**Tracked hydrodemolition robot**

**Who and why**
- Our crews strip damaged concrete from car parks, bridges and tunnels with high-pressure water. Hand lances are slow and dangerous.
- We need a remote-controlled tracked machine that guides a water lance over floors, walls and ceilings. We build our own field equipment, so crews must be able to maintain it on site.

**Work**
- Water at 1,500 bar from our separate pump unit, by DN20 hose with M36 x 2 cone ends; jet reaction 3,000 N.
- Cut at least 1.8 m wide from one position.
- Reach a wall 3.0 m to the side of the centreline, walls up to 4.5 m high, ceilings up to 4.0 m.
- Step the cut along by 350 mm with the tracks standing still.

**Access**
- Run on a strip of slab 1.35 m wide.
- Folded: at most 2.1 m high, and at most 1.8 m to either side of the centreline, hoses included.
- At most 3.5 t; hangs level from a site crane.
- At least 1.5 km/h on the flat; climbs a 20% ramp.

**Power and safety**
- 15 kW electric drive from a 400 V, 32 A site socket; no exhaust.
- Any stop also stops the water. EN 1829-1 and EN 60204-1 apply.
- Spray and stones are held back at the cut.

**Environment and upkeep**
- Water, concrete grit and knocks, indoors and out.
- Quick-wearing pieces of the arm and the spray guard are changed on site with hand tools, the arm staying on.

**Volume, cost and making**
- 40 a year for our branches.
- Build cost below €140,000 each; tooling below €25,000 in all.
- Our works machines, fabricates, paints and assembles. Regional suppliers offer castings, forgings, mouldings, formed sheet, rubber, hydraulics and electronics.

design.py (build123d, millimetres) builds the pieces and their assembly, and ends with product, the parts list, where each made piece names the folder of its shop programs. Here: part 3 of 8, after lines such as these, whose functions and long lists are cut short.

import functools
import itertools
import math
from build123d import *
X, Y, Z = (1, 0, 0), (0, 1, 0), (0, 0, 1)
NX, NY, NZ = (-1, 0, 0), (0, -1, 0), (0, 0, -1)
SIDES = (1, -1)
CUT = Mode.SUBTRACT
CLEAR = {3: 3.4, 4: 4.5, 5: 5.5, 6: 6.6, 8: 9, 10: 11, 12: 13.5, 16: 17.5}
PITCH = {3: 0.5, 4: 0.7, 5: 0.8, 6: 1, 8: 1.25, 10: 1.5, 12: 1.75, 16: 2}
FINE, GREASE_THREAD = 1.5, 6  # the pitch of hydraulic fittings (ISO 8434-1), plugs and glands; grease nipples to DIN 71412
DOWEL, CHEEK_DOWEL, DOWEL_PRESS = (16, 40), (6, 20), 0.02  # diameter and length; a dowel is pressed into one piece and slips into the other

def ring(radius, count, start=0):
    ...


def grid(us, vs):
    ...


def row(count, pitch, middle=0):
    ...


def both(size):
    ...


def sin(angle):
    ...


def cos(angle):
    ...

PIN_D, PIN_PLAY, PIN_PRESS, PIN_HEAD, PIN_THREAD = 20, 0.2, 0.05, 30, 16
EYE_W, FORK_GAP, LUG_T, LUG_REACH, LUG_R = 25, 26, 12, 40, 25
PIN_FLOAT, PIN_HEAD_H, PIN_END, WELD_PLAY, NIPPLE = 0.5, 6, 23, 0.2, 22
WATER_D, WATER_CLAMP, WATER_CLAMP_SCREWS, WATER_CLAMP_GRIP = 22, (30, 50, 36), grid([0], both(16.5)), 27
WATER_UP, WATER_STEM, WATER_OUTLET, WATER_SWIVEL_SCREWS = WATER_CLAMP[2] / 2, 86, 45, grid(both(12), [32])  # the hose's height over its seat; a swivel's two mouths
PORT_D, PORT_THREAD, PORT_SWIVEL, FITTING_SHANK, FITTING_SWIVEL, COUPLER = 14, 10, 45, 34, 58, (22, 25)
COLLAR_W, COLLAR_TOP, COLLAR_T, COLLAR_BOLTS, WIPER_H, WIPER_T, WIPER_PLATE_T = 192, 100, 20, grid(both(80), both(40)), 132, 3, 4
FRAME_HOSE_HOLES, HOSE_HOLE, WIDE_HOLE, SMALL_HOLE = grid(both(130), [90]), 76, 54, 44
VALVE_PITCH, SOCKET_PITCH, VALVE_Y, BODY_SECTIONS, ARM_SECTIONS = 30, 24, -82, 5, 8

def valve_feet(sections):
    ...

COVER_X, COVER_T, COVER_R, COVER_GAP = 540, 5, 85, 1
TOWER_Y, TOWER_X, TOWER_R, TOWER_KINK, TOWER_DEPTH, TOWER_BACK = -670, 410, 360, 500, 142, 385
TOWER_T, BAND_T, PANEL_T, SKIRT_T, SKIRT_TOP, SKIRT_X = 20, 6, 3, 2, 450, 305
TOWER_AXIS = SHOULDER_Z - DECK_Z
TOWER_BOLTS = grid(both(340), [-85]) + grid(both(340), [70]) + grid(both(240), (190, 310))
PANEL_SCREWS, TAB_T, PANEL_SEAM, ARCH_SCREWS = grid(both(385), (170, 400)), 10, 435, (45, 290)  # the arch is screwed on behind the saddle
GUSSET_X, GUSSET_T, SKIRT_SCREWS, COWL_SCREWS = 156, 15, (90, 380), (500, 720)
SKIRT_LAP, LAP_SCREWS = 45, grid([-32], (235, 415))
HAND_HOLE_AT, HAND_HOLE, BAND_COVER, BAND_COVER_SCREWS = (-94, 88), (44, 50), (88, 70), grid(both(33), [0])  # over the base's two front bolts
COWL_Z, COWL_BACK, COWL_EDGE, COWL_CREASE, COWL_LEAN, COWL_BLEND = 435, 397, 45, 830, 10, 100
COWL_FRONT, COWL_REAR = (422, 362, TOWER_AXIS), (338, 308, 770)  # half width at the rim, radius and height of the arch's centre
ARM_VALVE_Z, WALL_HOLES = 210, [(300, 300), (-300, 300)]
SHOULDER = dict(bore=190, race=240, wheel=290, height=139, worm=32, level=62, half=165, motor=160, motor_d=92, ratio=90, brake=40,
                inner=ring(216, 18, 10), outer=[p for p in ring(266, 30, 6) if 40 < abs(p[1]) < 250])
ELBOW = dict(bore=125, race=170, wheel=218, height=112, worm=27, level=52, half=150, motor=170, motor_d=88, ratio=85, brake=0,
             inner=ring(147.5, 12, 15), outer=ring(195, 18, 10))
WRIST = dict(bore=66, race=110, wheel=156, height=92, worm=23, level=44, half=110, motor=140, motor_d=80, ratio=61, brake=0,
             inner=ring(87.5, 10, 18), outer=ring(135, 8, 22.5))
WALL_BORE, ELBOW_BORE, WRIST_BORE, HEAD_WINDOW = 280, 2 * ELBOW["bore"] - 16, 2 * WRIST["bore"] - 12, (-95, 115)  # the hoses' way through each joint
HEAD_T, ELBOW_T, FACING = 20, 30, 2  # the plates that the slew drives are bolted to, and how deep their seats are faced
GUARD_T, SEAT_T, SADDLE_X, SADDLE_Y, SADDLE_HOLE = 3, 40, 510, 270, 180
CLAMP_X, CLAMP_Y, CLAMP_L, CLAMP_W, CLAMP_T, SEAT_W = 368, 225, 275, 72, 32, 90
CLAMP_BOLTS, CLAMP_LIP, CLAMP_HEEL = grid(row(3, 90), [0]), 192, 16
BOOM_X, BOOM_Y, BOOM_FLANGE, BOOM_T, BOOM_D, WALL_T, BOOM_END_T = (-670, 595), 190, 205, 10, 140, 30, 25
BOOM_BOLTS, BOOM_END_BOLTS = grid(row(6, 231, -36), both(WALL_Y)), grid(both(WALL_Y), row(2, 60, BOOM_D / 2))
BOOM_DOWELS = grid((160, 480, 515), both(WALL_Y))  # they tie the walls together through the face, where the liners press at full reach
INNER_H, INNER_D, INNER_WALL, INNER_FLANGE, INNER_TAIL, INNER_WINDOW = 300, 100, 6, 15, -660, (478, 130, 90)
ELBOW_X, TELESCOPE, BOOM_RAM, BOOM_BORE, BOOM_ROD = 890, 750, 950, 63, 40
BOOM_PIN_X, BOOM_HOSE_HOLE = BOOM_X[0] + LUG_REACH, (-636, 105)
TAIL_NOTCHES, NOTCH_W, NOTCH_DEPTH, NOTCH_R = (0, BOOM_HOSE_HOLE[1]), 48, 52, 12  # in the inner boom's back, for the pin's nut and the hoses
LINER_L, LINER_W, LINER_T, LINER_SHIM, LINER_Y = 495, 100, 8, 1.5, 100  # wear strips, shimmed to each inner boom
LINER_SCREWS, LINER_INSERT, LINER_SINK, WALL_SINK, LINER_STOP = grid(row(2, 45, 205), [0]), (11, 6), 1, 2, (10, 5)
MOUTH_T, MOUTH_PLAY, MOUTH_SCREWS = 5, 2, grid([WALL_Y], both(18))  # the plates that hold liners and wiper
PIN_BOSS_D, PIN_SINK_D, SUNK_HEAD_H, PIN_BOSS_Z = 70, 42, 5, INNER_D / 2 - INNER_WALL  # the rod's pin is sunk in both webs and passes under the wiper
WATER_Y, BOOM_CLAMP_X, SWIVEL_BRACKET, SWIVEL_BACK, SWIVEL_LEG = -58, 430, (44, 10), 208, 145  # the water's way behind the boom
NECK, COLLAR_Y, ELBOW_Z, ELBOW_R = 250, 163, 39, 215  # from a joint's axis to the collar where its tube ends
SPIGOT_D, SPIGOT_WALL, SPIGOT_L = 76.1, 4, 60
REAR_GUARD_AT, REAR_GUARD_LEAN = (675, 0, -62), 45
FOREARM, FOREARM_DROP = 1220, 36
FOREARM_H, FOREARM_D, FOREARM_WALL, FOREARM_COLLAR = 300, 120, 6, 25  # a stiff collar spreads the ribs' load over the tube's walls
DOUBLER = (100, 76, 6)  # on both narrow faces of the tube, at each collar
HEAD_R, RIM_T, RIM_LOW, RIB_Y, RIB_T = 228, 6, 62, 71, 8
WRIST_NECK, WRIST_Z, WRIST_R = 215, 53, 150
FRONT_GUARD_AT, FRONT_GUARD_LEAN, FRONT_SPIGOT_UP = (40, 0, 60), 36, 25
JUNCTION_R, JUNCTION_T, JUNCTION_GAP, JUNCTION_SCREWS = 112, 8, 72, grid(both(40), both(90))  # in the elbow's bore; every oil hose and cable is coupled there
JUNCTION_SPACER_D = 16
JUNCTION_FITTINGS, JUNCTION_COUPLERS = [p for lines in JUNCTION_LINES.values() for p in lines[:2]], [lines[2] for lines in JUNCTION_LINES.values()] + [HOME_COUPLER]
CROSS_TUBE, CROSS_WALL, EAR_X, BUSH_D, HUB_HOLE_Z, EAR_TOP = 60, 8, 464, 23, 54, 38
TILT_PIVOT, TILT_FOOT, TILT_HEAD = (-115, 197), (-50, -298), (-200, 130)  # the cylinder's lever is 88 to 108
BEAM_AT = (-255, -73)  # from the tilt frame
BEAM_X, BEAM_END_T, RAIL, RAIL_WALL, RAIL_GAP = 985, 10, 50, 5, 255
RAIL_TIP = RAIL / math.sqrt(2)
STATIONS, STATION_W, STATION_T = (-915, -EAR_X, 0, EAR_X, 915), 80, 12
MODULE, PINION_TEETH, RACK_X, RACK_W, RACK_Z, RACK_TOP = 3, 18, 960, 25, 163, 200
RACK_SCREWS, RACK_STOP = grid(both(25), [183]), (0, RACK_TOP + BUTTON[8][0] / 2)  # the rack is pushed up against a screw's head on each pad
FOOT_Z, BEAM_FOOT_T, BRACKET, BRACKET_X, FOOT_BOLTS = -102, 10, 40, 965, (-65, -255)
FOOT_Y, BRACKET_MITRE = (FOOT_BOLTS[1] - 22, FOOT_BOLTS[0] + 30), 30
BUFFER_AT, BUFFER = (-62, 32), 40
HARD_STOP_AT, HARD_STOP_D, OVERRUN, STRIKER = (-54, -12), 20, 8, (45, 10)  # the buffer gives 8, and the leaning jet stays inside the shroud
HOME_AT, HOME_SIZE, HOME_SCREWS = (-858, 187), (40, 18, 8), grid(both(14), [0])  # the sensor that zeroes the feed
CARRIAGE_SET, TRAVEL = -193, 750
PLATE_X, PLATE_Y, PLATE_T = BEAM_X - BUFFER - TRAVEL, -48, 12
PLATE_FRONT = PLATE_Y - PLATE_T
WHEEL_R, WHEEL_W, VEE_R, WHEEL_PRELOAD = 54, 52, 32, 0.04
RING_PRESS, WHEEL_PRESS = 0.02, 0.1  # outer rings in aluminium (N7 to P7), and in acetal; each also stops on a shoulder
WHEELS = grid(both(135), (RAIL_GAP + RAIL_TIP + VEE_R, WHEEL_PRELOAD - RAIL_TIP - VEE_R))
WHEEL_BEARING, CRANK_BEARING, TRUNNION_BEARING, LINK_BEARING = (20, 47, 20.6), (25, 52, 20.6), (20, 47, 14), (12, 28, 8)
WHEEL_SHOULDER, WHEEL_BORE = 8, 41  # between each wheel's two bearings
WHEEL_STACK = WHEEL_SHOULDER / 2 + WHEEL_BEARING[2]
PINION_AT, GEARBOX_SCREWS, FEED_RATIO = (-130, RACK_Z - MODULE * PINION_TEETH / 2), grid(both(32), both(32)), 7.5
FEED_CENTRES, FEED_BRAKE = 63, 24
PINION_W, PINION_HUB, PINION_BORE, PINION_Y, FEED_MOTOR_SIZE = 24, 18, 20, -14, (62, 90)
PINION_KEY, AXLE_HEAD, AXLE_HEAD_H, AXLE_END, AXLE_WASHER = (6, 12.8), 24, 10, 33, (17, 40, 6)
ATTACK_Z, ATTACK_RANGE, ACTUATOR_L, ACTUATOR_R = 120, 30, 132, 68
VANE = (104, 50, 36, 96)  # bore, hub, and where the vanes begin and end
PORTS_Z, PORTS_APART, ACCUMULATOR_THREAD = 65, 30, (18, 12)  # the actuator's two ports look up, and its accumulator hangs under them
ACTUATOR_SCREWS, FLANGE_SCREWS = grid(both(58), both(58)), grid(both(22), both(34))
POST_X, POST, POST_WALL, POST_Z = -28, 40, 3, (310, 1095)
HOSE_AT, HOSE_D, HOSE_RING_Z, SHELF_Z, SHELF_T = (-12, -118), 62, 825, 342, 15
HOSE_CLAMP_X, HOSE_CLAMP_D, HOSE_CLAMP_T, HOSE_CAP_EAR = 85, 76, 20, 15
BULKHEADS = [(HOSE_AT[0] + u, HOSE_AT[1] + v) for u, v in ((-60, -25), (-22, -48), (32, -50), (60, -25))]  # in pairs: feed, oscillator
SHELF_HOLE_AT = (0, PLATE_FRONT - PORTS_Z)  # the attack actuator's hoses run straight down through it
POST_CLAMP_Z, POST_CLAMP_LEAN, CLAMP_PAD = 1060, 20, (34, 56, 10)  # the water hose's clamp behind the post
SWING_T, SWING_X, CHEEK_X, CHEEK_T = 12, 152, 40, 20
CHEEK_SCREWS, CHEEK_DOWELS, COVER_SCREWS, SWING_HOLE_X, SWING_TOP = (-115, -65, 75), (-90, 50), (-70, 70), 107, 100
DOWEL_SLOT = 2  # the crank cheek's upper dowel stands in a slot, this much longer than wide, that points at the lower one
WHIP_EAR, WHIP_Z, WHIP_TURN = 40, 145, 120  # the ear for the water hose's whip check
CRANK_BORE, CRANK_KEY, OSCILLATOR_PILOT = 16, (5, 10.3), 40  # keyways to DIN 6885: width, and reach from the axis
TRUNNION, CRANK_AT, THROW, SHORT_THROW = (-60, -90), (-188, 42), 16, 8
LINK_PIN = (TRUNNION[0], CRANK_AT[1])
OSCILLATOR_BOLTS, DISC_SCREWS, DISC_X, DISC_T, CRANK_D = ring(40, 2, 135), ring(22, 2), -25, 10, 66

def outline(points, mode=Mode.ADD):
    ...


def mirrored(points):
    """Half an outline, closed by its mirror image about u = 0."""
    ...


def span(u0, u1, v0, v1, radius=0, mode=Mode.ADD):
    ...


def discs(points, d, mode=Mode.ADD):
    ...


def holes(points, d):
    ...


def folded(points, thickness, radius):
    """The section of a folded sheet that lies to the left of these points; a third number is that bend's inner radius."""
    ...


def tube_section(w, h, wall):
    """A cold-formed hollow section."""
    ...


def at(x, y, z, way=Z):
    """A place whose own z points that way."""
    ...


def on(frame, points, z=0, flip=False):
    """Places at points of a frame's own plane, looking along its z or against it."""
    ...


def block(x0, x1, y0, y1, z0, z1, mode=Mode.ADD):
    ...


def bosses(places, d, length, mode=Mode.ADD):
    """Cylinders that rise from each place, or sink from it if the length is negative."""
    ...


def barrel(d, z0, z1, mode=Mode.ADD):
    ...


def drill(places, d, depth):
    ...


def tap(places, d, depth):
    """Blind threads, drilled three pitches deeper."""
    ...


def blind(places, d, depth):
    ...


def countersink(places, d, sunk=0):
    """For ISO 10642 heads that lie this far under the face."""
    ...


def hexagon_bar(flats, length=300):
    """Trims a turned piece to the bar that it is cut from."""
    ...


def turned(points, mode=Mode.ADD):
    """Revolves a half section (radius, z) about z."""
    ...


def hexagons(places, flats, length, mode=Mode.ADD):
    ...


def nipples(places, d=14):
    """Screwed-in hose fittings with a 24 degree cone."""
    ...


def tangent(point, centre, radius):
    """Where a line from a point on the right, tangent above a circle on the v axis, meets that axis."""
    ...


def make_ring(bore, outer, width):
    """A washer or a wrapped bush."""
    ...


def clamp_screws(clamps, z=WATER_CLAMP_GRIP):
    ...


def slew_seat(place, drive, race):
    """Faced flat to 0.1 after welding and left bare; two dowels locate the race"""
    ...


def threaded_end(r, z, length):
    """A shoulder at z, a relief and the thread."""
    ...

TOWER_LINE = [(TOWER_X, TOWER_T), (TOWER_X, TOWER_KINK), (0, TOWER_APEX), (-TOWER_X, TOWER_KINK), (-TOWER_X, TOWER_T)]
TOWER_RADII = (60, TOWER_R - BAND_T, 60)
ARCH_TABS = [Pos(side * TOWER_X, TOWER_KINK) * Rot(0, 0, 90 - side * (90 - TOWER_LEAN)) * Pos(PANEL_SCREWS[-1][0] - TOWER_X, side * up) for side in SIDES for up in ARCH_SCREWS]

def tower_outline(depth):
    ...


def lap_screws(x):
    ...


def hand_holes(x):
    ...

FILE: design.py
def make_tower_base():
    with BuildPart() as part:
        with BuildSketch():
            outline(mirrored([(TOWER_X, -TOWER_DEPTH), (TOWER_X, 20), (SKIRT_X + 6, TOWER_BACK + 6, 50)]))
            holes(TOWER_BOLTS, CLEAR[16])
            span(-120, 120, 130, 330, 30, CUT)
        extrude(amount=TOWER_T)
    return part.part


def make_tower_wall():
    with BuildPart() as part:
        with BuildSketch(Plane.XZ):
            tower_outline(BAND_T)
            with Locations((0, TOWER_AXIS)):
                holes([(0, 0)], WALL_BORE)
                holes(SHOULDER["inner"], CLEAR[16])
            holes([(x, z + ARM_VALVE_Z) for x, z in valve_feet(ARM_SECTIONS)], 8)
            holes(WALL_HOLES, HOSE_HOLE)
        extrude(amount=TOWER_T)
        slew_seat(at(0, -TOWER_T, TOWER_AXIS, NY), SHOULDER, "inner")
    return part.part


def make_tower_band():
    with BuildPart() as part:
        with BuildSketch(Plane.XZ):
            folded([TOWER_LINE[0], *[(*p, r) for p, r in zip(TOWER_LINE[1:], TOWER_RADII)], TOWER_LINE[-1]], BAND_T, 60)
        extrude(amount=TOWER_DEPTH)
        with BuildSketch(*map(Plane, hand_holes(TOWER_X))):
            RectangleRounded(*HAND_HOLE, 8)
            discs(BAND_COVER_SCREWS, 6)
        extrude(amount=-BAND_T, mode=CUT)
        drill(lap_screws(TOWER_X), 6, BAND_T)
    return part.part


@functools.cache
def make_band_cover():
    with BuildPart() as part:
        with BuildSketch():
            RectangleRounded(*BAND_COVER, 10)
            holes(BAND_COVER_SCREWS, CLEAR[6])
        extrude(amount=SKIRT_T)
    return part.part


@functools.cache
def make_tower_gusset():
    skirt, cowl = TOWER_BACK - SKIRT_T, COWL_BACK - COVER_T
    with BuildPart() as part:
        with BuildSketch(Plane.YZ):
            outline([(0, TOWER_T), (skirt, TOWER_T), (skirt, SKIRT_TOP + 10), (cowl, SKIRT_TOP + 20), (cowl, COWL_SCREWS[1] + 30), (0, TOWER_AXIS + 250)])
            with Locations(*grid([0], row(2, 274, TOWER_AXIS))):  # the weld stops short of the slew bolts' heads
                RectangleRounded(56, 100, 20, mode=CUT)
            outline([(80, 110, 30), (skirt - 70, 110, 30), (skirt - 70, 690, 30), (80, 810, 30)], CUT)
        extrude(amount=GUSSET_T / 2, both=True)
        tap([at(0, skirt, z, Y) for z in SKIRT_SCREWS] + [at(0, cowl, z, Y) for z in COWL_SCREWS], 6, 16)
    return part.part


@functools.cache
def make_panel_tab():
    with BuildPart() as part:
        with BuildSketch():
            edge = TOWER_X - BAND_T - PANEL_SCREWS[-1][0]
            outline([(edge, -25), (edge, 25), (-18, 18, 8), (-18, -18, 8)])
            holes([(0, 0)], 8)
        extrude(amount=-TAB_T)
    return part.part


@functools.cache
def make_lifting_eye():
    with BuildPart() as part:
        with BuildSketch():
            outline([(TOWER_R - 20, -15), (TOWER_R + 62, 10, 25), (TOWER_R + 50, 90, 25), (TOWER_R - 30, 120)])
            holes([(0, 0)], 2 * TOWER_R)
            holes([(TOWER_R + 24, 48)], 30)
        extrude(amount=6, both=True)
    return part.part


def make_tower_panel():
    """It comes off sideways with the arm in place, and bares the shoulder's worm, brake, motor and encoder."""
    with BuildPart() as part:
        with BuildSketch(Plane.XZ.offset(TOWER_DEPTH)):
            span(*both(TOWER_X), TOWER_T, PANEL_SEAM)
            holes(PANEL_SCREWS, CLEAR[8])
        extrude(amount=PANEL_T)
    return part.part


def make_tower_arch():
    with BuildPart() as part:
        with BuildSketch(Plane.XZ.offset(TOWER_DEPTH)):
            tower_outline(0)
            span(*both(2 * TOWER_X), 0, PANEL_SEAM + 0.5, mode=CUT)
            holes([(0, TOWER_AXIS)], 2 * SHOULDER["wheel"] + 32)
            holes(ARCH_TABS, CLEAR[8])
        extrude(amount=PANEL_T)
    return part.part


def make_tower_skirt():
    with BuildPart() as part:
        with BuildSketch(Plane.XY.offset(TOWER_T)):
            folded(mirrored([(TOWER_X + SKIRT_T, -SKIRT_LAP), (TOWER_X + SKIRT_T, 3, 4), (SKIRT_X - 2, TOWER_BACK, 50)]), SKIRT_T, 50)
        extrude(amount=SKIRT_TOP - TOWER_T)
        with BuildSketch(Plane.XZ.offset(-TOWER_BACK)):
            discs(grid(both(GUSSET_X + GUSSET_T / 2), SKIRT_SCREWS), CLEAR[6])
            span(-146, 146, 0, 160, 15)  # hoses from the hood
        extrude(amount=SKIRT_T, mode=CUT)
        drill(lap_screws(TOWER_X + SKIRT_T), CLEAR[6], SKIRT_T)
    return part.part


def cowl_skin(depth):
    """The cowl's body, this far under its surface; it reaches past both rims."""
    with BuildPart() as part:
        for y in (-30, COWL_BACK - depth):
            half, radius, centre = (a + (b - a) * y / COWL_BACK for a, b in zip(COWL_FRONT, COWL_REAR))
            half, radius, low = half - 1.03 * depth, radius - 1.03 * depth, COWL_Z - 40
            apex = tangent((half, COWL_Z), centre, radius)
            with BuildSketch(Plane.XZ.offset(-y)):
                outline(mirrored([(half * (apex - low) / (apex - COWL_Z), low), (0, apex, radius)]))
        loft(ruled=True)
        split(bisect_by=Plane((0, COWL_BACK, COWL_CREASE), z_dir=(0, cos(COWL_LEAN), sin(COWL_LEAN))).offset(-depth), keep=Keep.BOTTOM)
        fillet(part.edges().filter_by(Axis.X).sort_by(Axis.Z)[-1], COWL_BLEND - depth)
        fillet([edge for edge in part.edges() if edge.bounding_box().min.Y > COWL_BACK / 2 and edge.bounding_box().size.Z > 1], COWL_EDGE - depth)
    return part.part


def make_tower_cowl():
    with BuildPart() as part:
        add(cowl_skin(0))
        split(bisect_by=Plane.XZ.offset(-COVER_GAP), keep=Keep.BOTTOM)
        split(bisect_by=Plane.XY.offset(COWL_Z))
        add(cowl_skin(COVER_T), mode=CUT)
        drill([at(x, COWL_BACK, z, Y) for x, z in grid(both(GUSSET_X + GUSSET_T / 2), COWL_SCREWS)], CLEAR[6], COVER_T)
    return part.part


# ---- Boom ----

CLAMPS = [Pos(x, 0) * Rot(0, 0, turn) * Pos(0, CLAMP_Y) for x in both(CLAMP_X) for turn in (0, 180)]
REAR_GUARD = at(*REAR_GUARD_AT, (cos(REAR_GUARD_LEAN), 0, -sin(REAR_GUARD_LEAN)))


@functools.cache
def make_ring_guard():
    """Welded on an edge of the saddle, clear of the ring's face."""
    with BuildPart() as part:
        with BuildSketch():
            Circle(TOWER_R - 4)
            span(*both(TOWER_R), -TOWER_R, SADDLE_Y, mode=CUT)
        extrude(amount=GUARD_T)
    return part.part


def make_saddle():
    with BuildPart() as part:
        with BuildSketch():
            RectangleRounded(2 * SADDLE_X, 2 * SADDLE_Y, 8)
            holes([(0, 0)], 2 * SADDLE_HOLE)
            holes(SHOULDER["outer"], CLEAR[16])
            with Locations(*CLAMPS):
                holes(CLAMP_BOLTS, 16)
        extrude(amount=HEAD_T)
        slew_seat(at(0, 0, 0, NZ), SHOULDER, "outer")
    return part.part


@functools.cache
def make_clamp_seat():
    edge = CLAMP_LIP + CLAMP_W - CLAMP_Y
    with BuildPart() as part:
        block(-CLAMP_L / 2, CLAMP_L / 2, edge - SEAT_W, edge, -SEAT_T, 0)
        drill(on(Pos(), CLAMP_BOLTS), CLEAR[16], SEAT_T)
    return part.part


@functools.cache
def make_boom_clamp():
    """Its heel stands on the seat and its lip on the boom's flange; the screws pull between them."""
    lip = CLAMP_LIP - CLAMP_Y
    with BuildPart() as part:
        block(-CLAMP_L / 2, CLAMP_L / 2, lip, lip + CLAMP_W, 0, CLAMP_T)
        block(-CLAMP_L / 2, CLAMP_L / 2, lip, CLAMP_HEEL, 0, BOOM_T, CUT)
        drill(on(Pos(), CLAMP_BOLTS, CLAMP_T), CLEAR[16], CLAMP_T)
    return part.part


# Six liners reach in from the outer boom's mouth, as far as the inner boom's tail comes at full reach; there they bear 53 kN, 11 MPa.
# They are screwed from outside. With the mouth plates off and the boom upright, each is drawn out along the inner boom with its shim.
LINER_X = BOOM_X[1] - LINER_L / 2
WALL_LINERS = [at(LINER_X, side * (BOOM_Y - WALL_T), BOOM_D / 2, (0, -side, 0)) for side in SIDES]
BACK_LINERS = on(Pos(), grid([LINER_X], both(LINER_Y)), BOOM_T)
FACE_LINERS = on(Pos(), grid([LINER_X], both(LINER_Y)), BOOM_D - BOOM_T, True)
BOOM_CLAMP, SHOULDER_SWIVEL = at(BOOM_CLAMP_X, WATER_Y, 0, NZ), at(0, WATER_Y, 0, NZ)


def liner_screws(liners, behind):
    """This far behind each liner's seat, looking outward."""
    return [p for liner in liners for p in on(liner, LINER_SCREWS, -behind, True)]


def make_boom_back():
    with BuildPart() as part:
        with BuildSketch():
            span(*BOOM_X, -BOOM_FLANGE, BOOM_FLANGE, 3)
            with Locations(*CLAMPS):  # a fork round each clamp's middle bolt stops the boom along its length
                span(-28, 28, BOOM_FLANGE - CLAMP_Y - 5, 10, 3)
                span(*both(CLEAR[16] / 2), -CLEAR[16] / 2, 20, 8, CUT)
            holes([BOOM_HOSE_HOLE], SMALL_HOLE)
            span(-420, 360, *both(LINER_Y - LINER_W / 2), 40, CUT)
        extrude(amount=BOOM_T)
        countersink(liner_screws(BACK_LINERS, BOOM_T), 8, LINER_SINK)
        drill(clamp_screws([BOOM_CLAMP], 0), 6, BOOM_T)
        drill(on(SHOULDER_SWIVEL, WATER_SWIVEL_SCREWS), 8, BOOM_T)
    return part.part


WALL_SCREWS = liner_screws([at(LINER_X, 0, BOOM_D / 2, (0, side, 0)) for side in SIDES], WALL_T / 2)


@functools.cache
def make_boom_wall():
    """Flat bar, welded to the back and bolted and dowelled to the face, which closes the box; countersunk on both sides, it fits either edge."""
    top = BOOM_D - BOOM_T
    with BuildPart() as part:
        block(*BOOM_X, *both(WALL_T / 2), BOOM_T, top)
        tap([at(x, 0, top) for x, y in BOOM_BOLTS if y > 0], 12, 28)
        tap([at(BOOM_X[0], 0, z, NX) for y, z in BOOM_END_BOLTS if y > 0], 12, 24)
        tap([at(BOOM_X[1], 0, BOOM_D / 2 + z, X) for _, z in MOUTH_SCREWS], 10, 20)
        blind([at(x, 0, top) for x, y in BOOM_DOWELS if y > 0], DOWEL[0] - DOWEL_PRESS, DOWEL[1] - BOOM_T + 2)
        countersink(WALL_SCREWS, 8, WALL_SINK)
    return part.part


def make_boom_end():
    """Carries the cylinder's 37 kN to both walls, at 200 MPa."""
    with BuildPart() as part:
        with BuildSketch(Plane.YZ.offset(BOOM_X[0])):
            span(-BOOM_Y, BOOM_Y, 0, BOOM_D, 6)
            holes(BOOM_END_BOLTS, CLEAR[12])
        extrude(amount=-BOOM_END_T)
    return part.part


def make_boom_face():
    """Its dowel holes are reamed together with the walls'."""
    with BuildPart() as part:
        with BuildSketch(Plane.XY.offset(BOOM_D)):
            span(BOOM_X[0] + 1, BOOM_X[1], -BOOM_Y, BOOM_Y, 6)
            holes(BOOM_BOLTS, CLEAR[12])
            holes(BOOM_DOWELS, DOWEL[0])
        extrude(amount=-BOOM_T)
        countersink(liner_screws(FACE_LINERS, BOOM_T), 8, LINER_SINK)
    return part.part


def liner_strip(thickness, hole):
    with BuildPart() as part:
        with BuildSketch():
            RectangleRounded(LINER_L - 0.4, LINER_W, 4)
            holes(LINER_SCREWS, hole)
        extrude(amount=thickness)
    return part.part


@functools.cache
def make_boom_liner():
    """It may wear by 2, down to its inserts."""
    return liner_strip(LINER_T, LINER_INSERT[0])


@functools.cache
def make_liner_shim():
    """Chosen from 0.5 to 3 thick for half a millimetre of play, which takes up the box's tolerance and the liner's wear."""
    return liner_strip(LINER_SHIM, CLEAR[8])


@functools.cache
def make_liner_insert():
    return make_ring(8, LINER_INSERT[0] + 0.08, LINER_INSERT[1])


@functools.cache
def make_liner_stop():
    """With the mouth plates, it takes the friction of a liner that carries the arm off its screws."""
    with BuildPart() as part:
        block(-LINER_L / 2 - LINER_STOP[0], -LINER_L / 2, *both(LINER_W / 2), 0, LINER_STOP[1])
    return part.part


def mouth_half(play):
    """Half a frame round the inner boom, which comes off sideways."""
    outline([(0, -BOOM_D / 2), (BOOM_Y, -BOOM_D / 2, 6), (BOOM_Y, BOOM_D / 2, 6), (0, BOOM_D / 2)])
    Rectangle(INNER_H + 2 * play, INNER_D + 2 * play, mode=CUT)
    holes(MOUTH_SCREWS, CLEAR[10])


@functools.cache
def make_mouth_plate():
    with BuildPart() as part:
        with BuildSketch():
            mouth_half(MOUTH_PLAY)
        extrude(amount=MOUTH_T)
    return part.part


@functools.cache
def make_boom_wiper():
    with BuildPart() as part:
        with BuildSketch():
            mouth_half(-0.5)
        extrude(amount=WIPER_T)
    return part.part


@functools.cache
def make_guard_spigot():
    """Carries the first turns of a hose guard."""
    with BuildPart() as part:
        barrel(SPIGOT_D, -40, SPIGOT_L)
        barrel(SPIGOT_D - 2 * SPIGOT_WALL, -40, SPIGOT_L, CUT)
    return part.part


@functools.cache
def make_rear_guard_lug():
    """Two of them hold the spigot off the boom's back."""
    corners = [tuple((REAR_GUARD * Pos(u, 0, v)).position)[::2] for u, v in ((22, -40), (22, -8), (-30, -8))]
    with BuildPart() as part:
        with BuildSketch(Plane.XZ):
            outline([(BOOM_X[1] - 70, 0), (BOOM_X[1], 0), (BOOM_X[1], -8), *corners])
        extrude(amount=3, both=True)
    return part.part


INNER_HEAD, INNER_PIN = ELBOW_X - NECK - HEAD_T, (BOOM_PIN_X + BOOM_RAM, 0)


def inner_web():
    span(INNER_TAIL, INNER_HEAD, *both(INNER_H / 2 - INNER_FLANGE))
    holes([INNER_PIN], PIN_SINK_D)

def make_inner_boom():
    """The front of a welded box; its seams are ground flush."""
    with BuildPart() as part:
        with BuildSketch(Plane.XY.offset(INNER_D / 2)):
            inner_web()
            with Locations((INNER_WINDOW[0], 0)):
                RectangleRounded(*INNER_WINDOW[1:], NOTCH_R, mode=CUT)
        extrude(amount=-INNER_WALL)
    return part.part


def make_inner_boom_back():
    with BuildPart() as part:
        with BuildSketch(Plane.XY.offset(-INNER_D / 2)):
            inner_web()
            with Locations(*grid([INNER_TAIL], TAIL_NOTCHES)):
                RectangleRounded(2 * NOTCH_DEPTH, NOTCH_W, NOTCH_R, mode=CUT)
        extrude(amount=INNER_WALL)
    return part.part


@functools.cache
def make_inner_boom_flange():
    """Flat bar, thick enough to bear on the liner with its whole width."""
    with BuildPart() as part:
        block(INNER_TAIL, INNER_HEAD, *both(INNER_FLANGE / 2), *both(INNER_D / 2))
    return part.part


@functools.cache
def make_pin_boss():
    """One is welded inside each web; they are reamed in line when the box is closed."""
    return make_ring(PIN_D, PIN_BOSS_D, LUG_T)


def make_elbow_collar():
    with BuildPart() as part:
        with BuildSketch(Plane.YZ.offset(-NECK)):
            span(-COLLAR_Y, COLLAR_Y, -ELBOW_Z, BOOM_D - ELBOW_Z - 6, 10)
        extrude(amount=-HEAD_T)
    return part.part


def head_outline(neck, half, radius):
    """A round head about the origin, with straight flanks to a collar at x = neck."""
    apex = tangent((half, -abs(neck)), 0, radius) if half > radius else None
    if apex:
        outline([(neck, half), (-math.copysign(apex, neck), 0, radius), (neck, -half)])
    else:
        lean = math.asin(radius / math.hypot(neck, half)) - math.atan2(half, abs(neck))
        touch = (math.copysign(radius * math.sin(lean), neck), radius * math.cos(lean))
        Circle(radius)
        outline([(neck, half), touch, (touch[0], -touch[1]), (neck, -half)])


def make_elbow_plate():
    with BuildPart() as part:
        with BuildSketch():
            head_outline(-NECK, COLLAR_Y - 10, ELBOW_R)
            holes([(0, 0)], ELBOW_BORE)
            holes(ELBOW["inner"], CLEAR[16])
        extrude(amount=-ELBOW_T)
        slew_seat(Pos(), ELBOW, "inner")
    return part.part


def head_rib(neck, length, height, thickness):
    """Beside a slew drive's case, in line with the tube's wall"""
    with BuildPart() as part:
        with BuildSketch(Plane.XZ):
            outline([(-neck, 0), (length - neck, 0), (length - neck, 8), (8 - neck, height), (-neck, height)])
        extrude(amount=thickness / 2, both=True)
    return part.part


@functools.cache
def make_elbow_rib():
    return head_rib(NECK, 60, (BOOM_D + INNER_D) / 2 - ELBOW_Z, 12)


SWIVEL_ROPE = at(0, -SWIVEL_LEG, 48 - SWIVEL_BACK, NY)


def make_swivel_bracket():
    """Holds the water's swivel on the elbow's axis, behind the oil hoses"""
    width, thickness = SWIVEL_BRACKET
    with BuildPart() as part:
        with BuildSketch(Plane.YZ):
            folded([(-SWIVEL_LEG, -ELBOW_T), (-SWIVEL_LEG, -SWIVEL_BACK - thickness), (46, -SWIVEL_BACK - thickness)], thickness, 2 * thickness)
        extrude(amount=width / 2, both=True)
        drill(on(Pos(), WATER_SWIVEL_SCREWS, -SWIVEL_BACK), 8, thickness)
        drill([SWIVEL_ROPE], 14, thickness)
    return part.part


# ---- Forearm ----

FRONT_GUARD = at(*FRONT_GUARD_AT, (-cos(FRONT_GUARD_LEAN), 0, sin(FRONT_GUARD_LEAN)))
RIM_Y = FOREARM_H / 2 + 8


def make_forearm_head():
    with BuildPart() as part:
        with BuildSketch():
            head_outline(NECK, RIM_Y, HEAD_R)
            span(*HEAD_WINDOW, 1 - RIB_Y, RIB_Y - 1, 12, CUT)
            holes(ELBOW["outer"], CLEAR[16])
            holes(JUNCTION_SCREWS, 8)
        extrude(amount=HEAD_T)
        slew_seat(at(0, 0, 0, NZ), ELBOW, "outer")
    return part.part


def make_junction_plate():
    """It turns with the forearm; unscrewed, it is drawn out to the rear to bare the hoses' front ends."""
    with BuildPart() as part:
        with BuildSketch():
            Circle(JUNCTION_R)
            holes([(0, 0)], SMALL_HOLE)
            holes(JUNCTION_FITTINGS + JUNCTION_COUPLERS, 16)
            holes(JUNCTION_SCREWS, CLEAR[8])
        extrude(amount=JUNCTION_T)
    return part.part


@functools.cache
def make_junction_spacer():
    with BuildPart() as part:
        barrel(JUNCTION_SPACER_D, 0, JUNCTION_GAP)
        barrel(CLEAR[8], 0, JUNCTION_GAP, CUT)
    return part.part


@functools.cache
def make_swivel_fitting():
    """A bulkhead fitting whose rear end turns under pressure."""
    with BuildPart() as part:
        hexagons([Pos()], 22, 10)
        barrel(21, 10, FITTING_SWIVEL - 10)
        barrel(16, -FITTING_SHANK, FITTING_SWIVEL)
        barrel(8, -FITTING_SHANK, FITTING_SWIVEL, CUT)
    return part.part


@functools.cache
def make_sensor_coupler():
    with BuildPart() as part:
        hexagons([Pos()], 19, 5)
        barrel(16, -COUPLER[0], 0)
        barrel(12, 5, COUPLER[1])
    return part.part


def rim(neck, radius, z0, low, high):
    """A band rolled round a head, which rises along its straight legs from low to high."""
    lean = math.asin(radius / math.hypot(neck, RIM_Y)) - math.atan2(RIM_Y, abs(neck))
    way, leg = math.copysign(1, neck), math.sqrt(neck ** 2 + RIM_Y ** 2 - radius ** 2) - RIM_T * abs(math.tan(lean))
    with BuildPart() as part:
        with BuildSketch(Plane.XY.offset(z0)):
            Circle(radius)
            Circle(radius - RIM_T, mode=CUT)
            far = 3 * radius
            outline([(0, 0), (way * far * math.sin(lean), far * math.cos(lean)), (way * far, far), (way * far, -far), (way * far * math.sin(lean), -far * math.cos(lean))], CUT)
        extrude(amount=low - z0)
        for side in SIDES:
            out, along = Vector(way * math.sin(lean), side * math.cos(lean)), Vector(way * math.cos(lean), -side * math.sin(lean))
            flank = Plane(out * (radius - RIM_T / 2), x_dir=along, z_dir=along.cross(Vector(Z)))
            with BuildSketch(flank):
                outline([(0, z0), (leg, z0), (leg, high), (0, low)])
            extrude(amount=RIM_T / 2, both=True)
    return part.part


def make_forearm_rim():
    return rim(NECK, HEAD_R, HEAD_T, RIM_LOW, FOREARM_D)


@functools.cache
def make_forearm_rib():
    end = -math.sqrt((HEAD_R - RIM_T) ** 2 - (RIB_Y + RIB_T) ** 2)
    with BuildPart() as part:
        with BuildSketch(Plane.XZ):
            outline([(end, HEAD_T), (NECK, HEAD_T), (NECK, FOREARM_D), (NECK - 40, FOREARM_D), (end, RIM_LOW - 6)])
        extrude(amount=RIB_T / 2, both=True)
    return part.part


@functools.cache
def make_forearm_collar():
    with BuildPart() as part:
        with BuildSketch(Plane.YZ):
            span(-COLLAR_Y, COLLAR_Y, 0, FOREARM_D + 12, 8)
            span(-RIB_Y, RIB_Y, 15, FOREARM_D - 12, 8, CUT)
        extrude(amount=FOREARM_COLLAR)
    return part.part


def make_forearm_tube():
    with BuildPart() as part:
        with BuildSketch(Plane.YZ.offset(NECK + FOREARM_COLLAR)):
            with Locations((0, FOREARM_D / 2 + 6)):
                tube_section(FOREARM_H, FOREARM_D, FOREARM_WALL)
        extrude(amount=FOREARM - NECK - WRIST_NECK - 2 * FOREARM_COLLAR)
    return part.part


@functools.cache
def make_forearm_doubler():
    """It butts against a collar at x = 0."""
    length, width, thickness = DOUBLER
    with BuildPart() as part:
        with BuildSketch():
            outline([(0, -width / 2), (length, 6 - width / 2, 20), (length, width / 2 - 6, 20), (0, width / 2)])
        extrude(amount=thickness)
    return part.part


def make_front_guard_bracket():
    """Bridges the ribs, square to the guard; the hoses pass under it."""
    with BuildPart() as part:
        with BuildSketch():
            span(12, 50, -RIB_Y, RIB_Y)
            holes([(0, 0)], SPIGOT_D + WELD_PLAY)
        extrude(amount=6)
    return part.part


def make_wrist_plate():
    with BuildPart() as part:
        with BuildSketch():
            head_outline(-WRIST_NECK, RIM_Y, WRIST_R)
            holes([(0, 0)], WRIST_BORE)
            holes(WRIST["inner"], CLEAR[16])
        extrude(amount=-HEAD_T)
        slew_seat(Pos(), WRIST, "inner")
    return part.part


def make_wrist_rim():
    return rim(-WRIST_NECK, WRIST_R, -HEAD_T, -HEAD_T - 18, -WRIST_Z)


@functools.cache
def make_wrist_rib():
    return head_rib(WRIST_NECK, 105, FOREARM_D - WRIST_Z, RIB_T)


# ---- Tilt frame ----

TUBE_Y = -HEAD_T - CROSS_TUBE / 2


def make_tilt_hub():
    with BuildPart() as part:
        with BuildSketch(Plane.XZ):
            Circle(WRIST["wheel"] + 4)
            holes(WRIST["outer"], CLEAR[16])
            holes([(0, HUB_HOLE_Z)], SMALL_HOLE)  # hoses
        extrude(amount=HEAD_T)
        slew_seat(at(0, 0, 0, Y), WRIST, "outer")
    return part.part


def make_cross_tube():
    with BuildPart() as part:
        with BuildSketch(Plane.YZ):
            tube_section(CROSS_TUBE, CROSS_TUBE, CROSS_WALL)
        extrude(amount=EAR_X + EYE_W, both=True)
    return part.part


def cross_tube_hole():
    with Locations((TUBE_Y, 0)):
        RectangleRounded(CROSS_TUBE + WELD_PLAY, CROSS_TUBE + WELD_PLAY, 2 * CROSS_WALL, mode=CUT)


@functools.cache
def make_tilt_ear():
    y, z = TILT_PIVOT
    with BuildPart() as part:
        with BuildSketch(Plane.YZ):
            outline([(TUBE_Y + 48, -48, 20), (TUBE_Y + 48, 45, 20), (y + 30, z + EAR_TOP, 24), (y - 36, z + EAR_TOP, 28), (y - 36, z - 25, 20), (TUBE_Y - 48, 20), (TUBE_Y - 48, -48, 20)])
            cross_tube_hole()
            holes([TILT_PIVOT], BUSH_D)
        extrude(amount=EYE_W / 2, both=True)
        drill([at(0, y, z + EAR_TOP)], GREASE_THREAD, 8)  # the bush is greased through it
        drill([at(0, y, z + EAR_TOP)], GREASE_THREAD - PITCH[GREASE_THREAD], EAR_TOP)
    return part.part


@functools.cache
def make_tilt_bush():
    with BuildPart() as part:
        barrel(BUSH_D + PIN_PRESS, 0, EYE_W)
        barrel(PIN_D, 0, EYE_W, CUT)
        drill([at(0, BUSH_D, EYE_W / 2, Y)], 4, BUSH_D)
    return part.part


@functools.cache
def make_tilt_lever():
    """Welded on the hub under the cross tube, it reaches down to the cylinder's foot."""
    y, z = TILT_FOOT
    under = -CROSS_TUBE / 2
    with BuildPart() as part:
        with BuildSketch(Plane.YZ):
            outline([(-HEAD_T, under), (-HEAD_T, z - 30, 24), (y - 30, z - 30, 24), (y - 30, under)])
            holes([TILT_FOOT], PIN_D)
        extrude(amount=LUG_T)
    return part.part


# ---- Feed beam ----

HANGER_PIN = (TILT_PIVOT[0] - BEAM_AT[0], TILT_PIVOT[1] - BEAM_AT[1])
RAM_PIN = (TILT_HEAD[0] - BEAM_AT[0], TILT_HEAD[1] - BEAM_AT[1])
TOOTH = math.pi * MODULE
BACKLASH = 0.2


@functools.cache
def make_beam_rail():
    with BuildPart() as part:
        with BuildSketch(Plane.YZ):
            tube_section(RAIL, RAIL, RAIL_WALL)
        extrude(amount=BEAM_X, both=True)
    return part.part


def web_outline(back):
    """A web that lies on the rear flanks of both rails."""
    outline([(0, RAIL_GAP - RAIL_TIP), (0, RAIL_TIP), (26, RAIL_TIP - 26), *back, (26, RAIL_GAP - RAIL_TIP + 26)])


@functools.cache
def make_beam_web():
    with BuildPart() as part:
        with BuildSketch(Plane.YZ):
            web_outline([(36, RAIL_TIP - 16), (36, RAIL_GAP - RAIL_TIP + 16)])
        extrude(amount=LUG_T)
    return part.part


@functools.cache
def make_beam_hanger():
    y, z = HANGER_PIN
    with BuildPart() as part:
        with BuildSketch(Plane.YZ):
            web_outline([(50, RAIL_TIP - 10), (y + 32, z - 20, 20), (y + 32, z + 32, 28), (y - 30, z + 32, 28), (60, RAIL_GAP - 25)])
            holes([HANGER_PIN], PIN_D)
        extrude(amount=LUG_T)
    return part.part


@functools.cache
def make_beam_ram_lug():
    y, z = RAM_PIN
    with BuildPart() as part:
        with BuildSketch(Plane.YZ):
            web_outline([(23, RAIL_TIP), (23, z - LUG_R, 8), (y + LUG_R, z - LUG_R, 22), (y + LUG_R, z + LUG_R, 22), (36, RAIL_GAP - RAIL_TIP + 16)])
            holes([RAM_PIN], PIN_D)
        extrude(amount=LUG_T)
    return part.part


@functools.cache
def make_rack_pad():
    with BuildPart() as part:
        with BuildSketch(Plane.XZ):
            span(-STATION_W / 2, STATION_W / 2, RAIL_TIP, RAIL_GAP - RAIL_TIP, 4)
            holes([*RACK_SCREWS, RACK_STOP], 8)
        extrude(amount=STATION_T)
    return part.part


@functools.cache
def make_beam_end():
    foot = FOOT_Z + BEAM_FOOT_T
    with BuildPart() as part:
        with BuildSketch(Plane.YZ):
            outline([(45, -35, 10), (45, RAIL_GAP + 28, 10), (0, RAIL_GAP + 52, 15), (-45, RAIL_GAP + 28, 10), (-45, 100, 30), (-225, foot), (-10, foot)])
            holes([BUFFER_AT], 8)
            holes(grid([0], (0, RAIL_GAP)), 10)  # vents
        extrude(amount=BEAM_END_T / 2, both=True)
    return part.part


@functools.cache
def make_beam_foot():
    with BuildPart() as part:
        with BuildSketch():
            span(-BRACKET / 2, BRACKET / 2 + BEAM_END_T, *FOOT_Y, 5)
            holes(grid([0], FOOT_BOLTS), CLEAR[12])
        extrude(amount=BEAM_FOOT_T / 2, both=True)
    return part.part


@functools.cache
def make_buffer():
    with BuildPart() as part:
        barrel(BUFFER, 0, BUFFER)
        barrel(8, -BEAM_END_T, 0)
    return part.part


@functools.cache
def make_carriage_stop():
    with BuildPart() as part:
        barrel(HARD_STOP_D, 0, BUFFER - OVERRUN)
    return part.part


RACK_GAP = CARRIAGE_SET + PINION_AT[0]  # a gap lies over the pinion's axis
RACK_GAPS = [RACK_GAP + k * TOOTH for k in range(-300, 300) if abs(RACK_GAP + k * TOOTH) < RACK_X - 15]


def make_rack():
    """Module 3, 20 degrees, teeth down; it runs in grease."""
    flank = math.tan(math.radians(20))
    half = TOOTH / 4 + BACKLASH / 2
    with BuildPart() as part:
        with BuildSketch(Plane.XZ.offset(STATION_T)):
            span(-RACK_X, RACK_X, RACK_Z - MODULE, RACK_TOP)
            with Locations(*grid(RACK_GAPS, [RACK_Z])):
                outline(mirrored([(half + 1.25 * MODULE * flank, -1.25 * MODULE), (half - 1.25 * MODULE * flank, 1.25 * MODULE)]), CUT)
            with Locations(*grid(STATIONS, [0])):
                holes(RACK_SCREWS, CLEAR[8])
        extrude(amount=RACK_W)
        tap([at(HOME_AT[0] + x, -STATION_T - RACK_W, HOME_AT[1], NY) for x, _ in HOME_SCREWS], 3, 8)
    return part.part


def make_home_sensor():
    with BuildPart() as part:
        with BuildSketch():
            RectangleRounded(*HOME_SIZE[:2], 2)
        extrude(amount=HOME_SIZE[2])
        with Locations(*on(Pos(), HOME_SCREWS, HOME_SIZE[2])):
            CounterBoreHole(CLEAR[3] / 2, 3.2, HOME_SIZE[2] / 2)
    return part.part


# ---- Carriage ----

def make_carriage_plate():
    top, low = WHEELS[0][1] + 50, WHEELS[1][1] - 32
    with BuildPart() as part:
        with BuildSketch(Plane.XZ.offset(-PLATE_Y)):
            outline(mirrored([(PLATE_X - 25, low, 20), (PLATE_X, low + 60, 20), (PLATE_X, top - 45, 20), (PLATE_X - 40, top, 30)]))
            holes(WHEELS[::2], WHEEL_BEARING[0])
            with Locations(*WHEELS[1::2]):  # set screws push the lower wheels against their rail
                SlotCenterToCenter(3, WHEEL_BEARING[0] + 0.5, rotation=90, mode=CUT)
            with Locations(PINION_AT):
                holes([(0, 0)], 62)
            with Locations(*grid(both(PLATE_X), [BUFFER_AT[1]])):
                Rectangle(2 * STRIKER[1], STRIKER[0] + WELD_PLAY, mode=CUT)
        extrude(amount=PLATE_T)
        countersink(on(Pos(PINION_AT[0], PLATE_Y, PINION_AT[1]) * Rot(-90, 0, 0), GEARBOX_SCREWS), 8)  # flush, so that they pass the rack's screws
        countersink(on(Pos(0, PLATE_Y, ATTACK_Z) * Rot(-90, 0, 0), ACTUATOR_SCREWS), 10)
        drill([at(x, PLATE_Y - PLATE_T / 2, low, NZ) for x, _ in WHEELS[1::2]], 8, WHEELS[1][1] - low)
    return part.part


@functools.cache
def make_striker():
    """Let into the carriage plate's edge, it meets the buffer's whole face."""
    with BuildPart() as part:
        block(*both(STRIKER[1] / 2), *both(STRIKER[0] / 2), *both(STRIKER[0] / 2))
    return part.part


@functools.cache
def make_carriage_wheel():
    """A 90 degree groove for the rail's edge; a bearing lies on each side of its shoulder, and the flank's 112 Nm press on the seats with 8 MPa."""
    seat, side, rim = (WHEEL_BEARING[1] - WHEEL_PRESS) / 2, WHEEL_W / 2, WHEEL_R - VEE_R
    half = [(VEE_R + 2, 2), (WHEEL_R, rim), (WHEEL_R, side - 1), (WHEEL_R - 1, side), (seat + 1, side), (seat, side - 1), (seat, WHEEL_SHOULDER / 2), (WHEEL_BORE / 2, WHEEL_SHOULDER / 2)]
    with BuildPart() as part:
        turned(half + [(u, -v) for u, v in reversed(half)])
    return part.part


@functools.cache
def make_distance_ring():
    """Clamped between a wheel's inner rings; its flange keeps it in line until the axle is in."""
    half = [(WHEEL_BORE / 2 - 0.5, 1.5), (13, 1.5), (13, WHEEL_SHOULDER / 2), ((WHEEL_BEARING[0] + 0.25) / 2, WHEEL_SHOULDER / 2)]
    with BuildPart() as part:
        turned(half + [(u, -v) for u, v in reversed(half)])
    return part.part


@functools.cache
def make_wheel_axle():
    """From hexagon bar; its head bears on the inner ring at z = 0."""
    r, flats = WHEEL_BEARING[0] / 2 - 0.01, AXLE_HEAD / 2
    with BuildPart() as part:
        turned([(0, AXLE_HEAD_H), (flats - 0.5, AXLE_HEAD_H), (flats + 3, AXLE_HEAD_H - 2), (flats + 3, 0), (r, 0), *threaded_end(r, PLATE_FRONT - WHEEL_STACK + 4, AXLE_END)])
        hexagon_bar(AXLE_HEAD)
    return part.part


@functools.cache
def make_wheel_spacer():
    """Its wide foot at z = 0 takes the wheel's 270 Nm into the plate at 22 MPa; its nose touches only the inner ring."""
    bore, foot, length = (WHEEL_BEARING[0] + 0.25) / 2, -PLATE_Y - WHEEL_W / 2 - 2, -PLATE_Y - WHEEL_STACK
    with BuildPart() as part:
        turned([(bore, 0), (24.5, 0), (25, 0.5), (25, foot - 1), (24, foot), (13, foot), (13, length), (bore, length)])
    return part.part


def make_pinion():
    """Involute teeth from z = 0, with a keyed hub and a set screw."""
    pitch, root, tip = MODULE * PINION_TEETH / 2, MODULE * (PINION_TEETH / 2 - 1.25), MODULE * (PINION_TEETH / 2 + 1)
    base = pitch * cos(20)

    def flank(r, side):
        roll = math.acos(base / max(r, base))
        half = (TOOTH - 2 * BACKLASH) / (4 * pitch) + math.tan(math.radians(20)) - math.radians(20) - math.tan(roll) + roll
        return (r * math.cos(half), side * r * math.sin(half))

    with BuildSketch() as tooth:
        with BuildLine():
            for side in SIDES:
                Spline(*[flank(base + (tip - base) * k / 4, side) for k in range(5)])
            Line(flank(tip, 1), flank(tip, -1))
            Polyline(flank(base, 1), flank(root - 1, 1), flank(root - 1, -1), flank(base, -1))
        make_face()
    with BuildPart() as part:
        with BuildSketch():
            Circle(root)
            with PolarLocations(0, PINION_TEETH):
                add(tooth.sketch)
        extrude(amount=PINION_W)
        barrel(40, PINION_W, PINION_W + PINION_HUB)
        barrel(PINION_BORE, 0, PINION_W + PINION_HUB, CUT)
        block(0, PINION_KEY[1], *both(PINION_KEY[0] / 2), 0, PINION_W + PINION_HUB, CUT)
        drill([at(20, 0, PINION_W + PINION_HUB / 2, X)], 6, 10)
    return part.part


@functools.cache
def make_set_screw(d, length):
    with BuildPart() as part:
        barrel(d, -length, 0)
        hexagons([Pos(0, 0, -d / 2)], d / 2, d / 2, CUT)
    return part.part


FEED_WORM = at(-FEED_CENTRES, 0, 60, NY)  # in the gearbox, looking down toward its motor


def make_feed_gearbox():
    """Flange at z = 0; the worm stands upright beside the wheel."""
    with BuildPart() as part:
        block(-45, 45, -45, 45, 0, 16)
        barrel(116, 16, 88)
        bosses([FEED_WORM * Pos(0, 0, -62)], 52, 122)
        bosses([FEED_WORM * Pos(0, 0, 48)], 76, 12)
        barrel(100, 44.9, 75.1, CUT)
        barrel(PINION_BORE + 0.1, 0, 45, CUT)
        bosses([FEED_WORM * Pos(0, 0, -50.1)], 30.2, 100.2, CUT)
        bosses([FEED_WORM], 17, 60, CUT)
        drill(on(Pos(), GEARBOX_SCREWS, 16), 8, 16)
    return part.part


def make_feed_wheel():
    with BuildPart() as part:
        barrel(95, 45, 75)
        end = PLATE_FRONT - PINION_Y
        barrel(PINION_BORE, end, 45)
        block(-3, 3, 5, PINION_BORE / 2 + 2.5, end, -6)  # key
    return part.part


def make_feed_worm():
    with BuildPart() as part:
        barrel(30, -50, 50)
        barrel(16.9, 50, 60)
    return part.part


def make_feed_brake():
    """On top of the worm; springs apply it whenever the motor has no pressure."""
    with BuildPart() as part:
        turned([(0, 0), (56, 0), (58, 2), (58, FEED_BRAKE), (0, FEED_BRAKE)])
    return part.part


def make_feed_encoder():
    """Under a round lid on top of the brake."""
    with BuildPart() as part:
        turned([(0, 0), (58, 0), (58, 14), (55, 17), (0, 17)])
        bosses(on(Pos(), ring(46, 4, 45), 17), 9, 3)
    return part.part


def attack_ports(frame, out=0):
    return [frame * at(0, ACTUATOR_R + 6 + out, z, Y) for z in row(2, PORTS_APART, PORTS_Z)]


ACCUMULATOR = at(0, -ACTUATOR_R - 6, PORTS_Z, NY)


def make_attack_actuator():
    """A double-vane rotary actuator with its angle sensor; flange at z = 0."""
    bore, hub, low, high = VANE
    with BuildPart() as part:
        with BuildSketch():
            RectangleRounded(2 * ACTUATOR_R + 4, 2 * ACTUATOR_R + 4, 10)
        extrude(amount=16)
        barrel(2 * ACTUATOR_R, 16, ACTUATOR_L - 18)
        block(-24, 24, *both(ACTUATOR_R + 6), PORTS_Z - 30, PORTS_Z + 30)
        nipples(attack_ports(Pos()), 12)
        drill([ACCUMULATOR], ACCUMULATOR_THREAD[0], ACCUMULATOR_THREAD[1] + 3)
        barrel(bore + 0.1, low - 0.05, high + 0.05, CUT)
        block(-12, 12, -bore / 2 - 1, bore / 2 + 1, low - 1, high + 1)  # both abutments
        barrel(hub + 0.1, 10, ACTUATOR_L, CUT)
        drill(on(Pos(), ACTUATOR_SCREWS, 16), 10, 16)
    return part.part


def make_accumulator():
    """A shuttle valve joins it to the actuator's loaded side. A lance that catches swings back against its gas from 0.8 kN at the nozzle, a third of what bends it."""
    r, depth = ACCUMULATOR_THREAD[0] / 2, ACCUMULATOR_THREAD[1]
    with BuildPart() as part:
        turned([(0, -depth), (r, -depth), (r, 0), (14, 0), (14, 14), (46.5, 14, 30), (46.5, 104, 30), (14, 104), (14, 120), (0, 120)])
        hexagons([Pos()], 30, 12)
    return part.part


def make_attack_shaft():
    bore, hub, low, high = VANE
    with BuildPart() as part:
        barrel(bore, low, high)
        block(-bore, bore, -8, 8, low, high, Mode.INTERSECT)
        barrel(hub, 11, ACTUATOR_L)
        barrel(104, ACTUATOR_L - 17, ACTUATOR_L)
        drill(on(Pos(), FLANGE_SCREWS, ACTUATOR_L), 12, 17)
    return part.part


def make_hose_post():
    with BuildPart() as part:
        with BuildSketch(Plane.XY.offset(POST_Z[0])):
            tube_section(POST, POST, POST_WALL)
        extrude(amount=POST_Z[1] - POST_Z[0])
    return part.part


def make_clamp_pad():
    with BuildPart() as part:
        with BuildSketch():
            RectangleRounded(*CLAMP_PAD[:2], 3)
            holes(WATER_CLAMP_SCREWS, 6)
        extrude(amount=CLAMP_PAD[2])
    return part.part


def make_hose_saddle():
    """Slid over the post; with its cap it holds the bundle upright."""
    (x, y), post = HOSE_AT, (POST_X, PLATE_Y + POST / 2)
    with BuildPart() as part:
        with BuildSketch():
            outline([(x + HOSE_CLAMP_X, y), (x + HOSE_CLAMP_X, y + 45, 10), (post[0] + 40, post[1] + 40, 10), (post[0] - 40, post[1] + 40, 10), (x - HOSE_CLAMP_X, y + 45, 10), (x - HOSE_CLAMP_X, y)])
            holes([HOSE_AT], HOSE_CLAMP_D)
            with Locations(post):
                RectangleRounded(POST + WELD_PLAY, POST + WELD_PLAY, 2 * POST_WALL, mode=CUT)
        extrude(amount=HOSE_CLAMP_T)
        tap(hose_clamp_bolts(0), 8, 18)
    return part.part


def hose_clamp_bolts(out):
    return [at(HOSE_AT[0] + x, HOSE_AT[1] - out, HOSE_CLAMP_T / 2, NY) for x in both(HOSE_CLAMP_X - 12)]


def make_hose_cap():
    x, y = HOSE_AT
    with BuildPart() as part:
        with BuildSketch():
            discs([HOSE_AT], HOSE_CLAMP_D + 30)
            span(x - HOSE_CLAMP_X, x + HOSE_CLAMP_X, y - HOSE_CAP_EAR, y)
            span(x - HOSE_CLAMP_X, x + HOSE_CLAMP_X, y, y + HOSE_CLAMP_D, mode=CUT)
            holes([HOSE_AT], HOSE_CLAMP_D)
        extrude(amount=HOSE_CLAMP_T)
        drill(hose_clamp_bolts(HOSE_CAP_EAR), CLEAR[8], HOSE_CAP_EAR)
    return part.part


def make_hose_shelf():
    with BuildPart() as part:
        with BuildSketch(Plane.XY.offset(SHELF_Z)):
            x, y = HOSE_AT
            outline([(x - 85, PLATE_FRONT), (x - 85, y - 70, 45), (x + 85, y - 70, 45), (x + 85, PLATE_FRONT)])
            holes(BULKHEADS, 16)
            holes([SHELF_HOLE_AT], WIDE_HOLE)
        extrude(amount=SHELF_T)
    return part.part


@functools.cache
def make_bulkhead_fitting():
    with BuildPart() as part:
        hexagons([Pos()], 22, 10)
        barrel(16, -FITTING_SHANK, 20)
        hexagons([Pos(0, 0, 20)], 19, 18)
        barrel(8, -FITTING_SHANK, 38, CUT)
    return part.part


# ---- Lance unit ----

CHEEK_MID = CHEEK_X + CHEEK_T / 2
SWING_SCREWS = [(CHEEK_MID, z) for z in CHEEK_SCREWS] + [(-CHEEK_MID, z) for z in CHEEK_SCREWS[:2]]
LINK_L = math.hypot(LINK_PIN[0] - CRANK_AT[0], THROW)  # the crank pin stands straight up
CARRIER_X = DISC_X + DISC_T
CRANK_SEAT = 2  # where the crank's bearing begins


def make_swing_plate():
    with BuildPart() as part:
        with BuildSketch(Plane.XZ):
            outline(mirrored([(90, -135, 10), (SWING_X, -95, 10), (SWING_X, SWING_TOP, 10), (WHIP_EAR, SWING_TOP, 6), (27, WHIP_Z + 28, 22)]))
            holes([(0, WHIP_Z)], 16)
            holes(FLANGE_SCREWS, CLEAR[12])
            holes(SWING_SCREWS, CLEAR[8])
            holes([(CHEEK_MID, CHEEK_DOWELS[0])], CHEEK_DOWEL[0])
            with Locations((CHEEK_MID, CHEEK_DOWELS[1])):
                SlotCenterToCenter(DOWEL_SLOT, CHEEK_DOWEL[0], rotation=90, mode=CUT)
            holes([(SWING_HOLE_X, CRANK_AT[1])], WIDE_HOLE)  # hoses of the oscillator
        extrude(amount=-SWING_T)
        tap([at(side * SWING_X, SWING_T / 2, z, (side, 0, 0)) for side in SIDES for z in COVER_SCREWS], 6, 16)
    return part.part


def trunnion_seat(way):
    """A bearing seat from the outer face, with a shoulder toward the holder."""
    place = at(way * CHEEK_T / 2, *TRUNNION, (way, 0, 0))
    drill([place], TRUNNION_BEARING[1] - RING_PRESS, TRUNNION_BEARING[2] + 1)
    drill([place], TRUNNION_BEARING[1] - 6, CHEEK_T)


def make_crank_cheek():
    """Its foot is milled in one set-up with its bores, and dowelled; the other cheek is set to it."""
    y, z = CRANK_AT
    with BuildPart() as part:
        with BuildSketch(Plane.YZ):
            outline([(0, -130), (0, z + 52), (y - 52, z + 52, 45), (y - 52, z - 52, 45), (y + 50, z - 52, 20), (TRUNNION[0] - 40, -130, 25)])
            with Locations(CRANK_AT):
                holes([(0, 0)], OSCILLATOR_PILOT)
                holes(OSCILLATOR_BOLTS, CLEAR[8])
        extrude(amount=CHEEK_T / 2, both=True)
        trunnion_seat(1)
        tap([at(0, 0, z, Y) for z in CHEEK_SCREWS], 8, 16)
        blind([at(0, 0, z, Y) for z in CHEEK_DOWELS], CHEEK_DOWEL[0] - DOWEL_PRESS, 14)
    return part.part


def make_trunnion_cheek():
    with BuildPart() as part:
        with BuildSketch(Plane.YZ):
            span(TRUNNION[0] - 40, 0, -130, -50, 4)
        extrude(amount=CHEEK_T / 2, both=True)
        trunnion_seat(-1)
        tap([at(0, 0, z, Y) for z in CHEEK_SCREWS[:2]], 8, 16)
    return part.part


TRUNNION_X = CHEEK_X + CHEEK_T - 1  # the outer face of a trunnion bearing
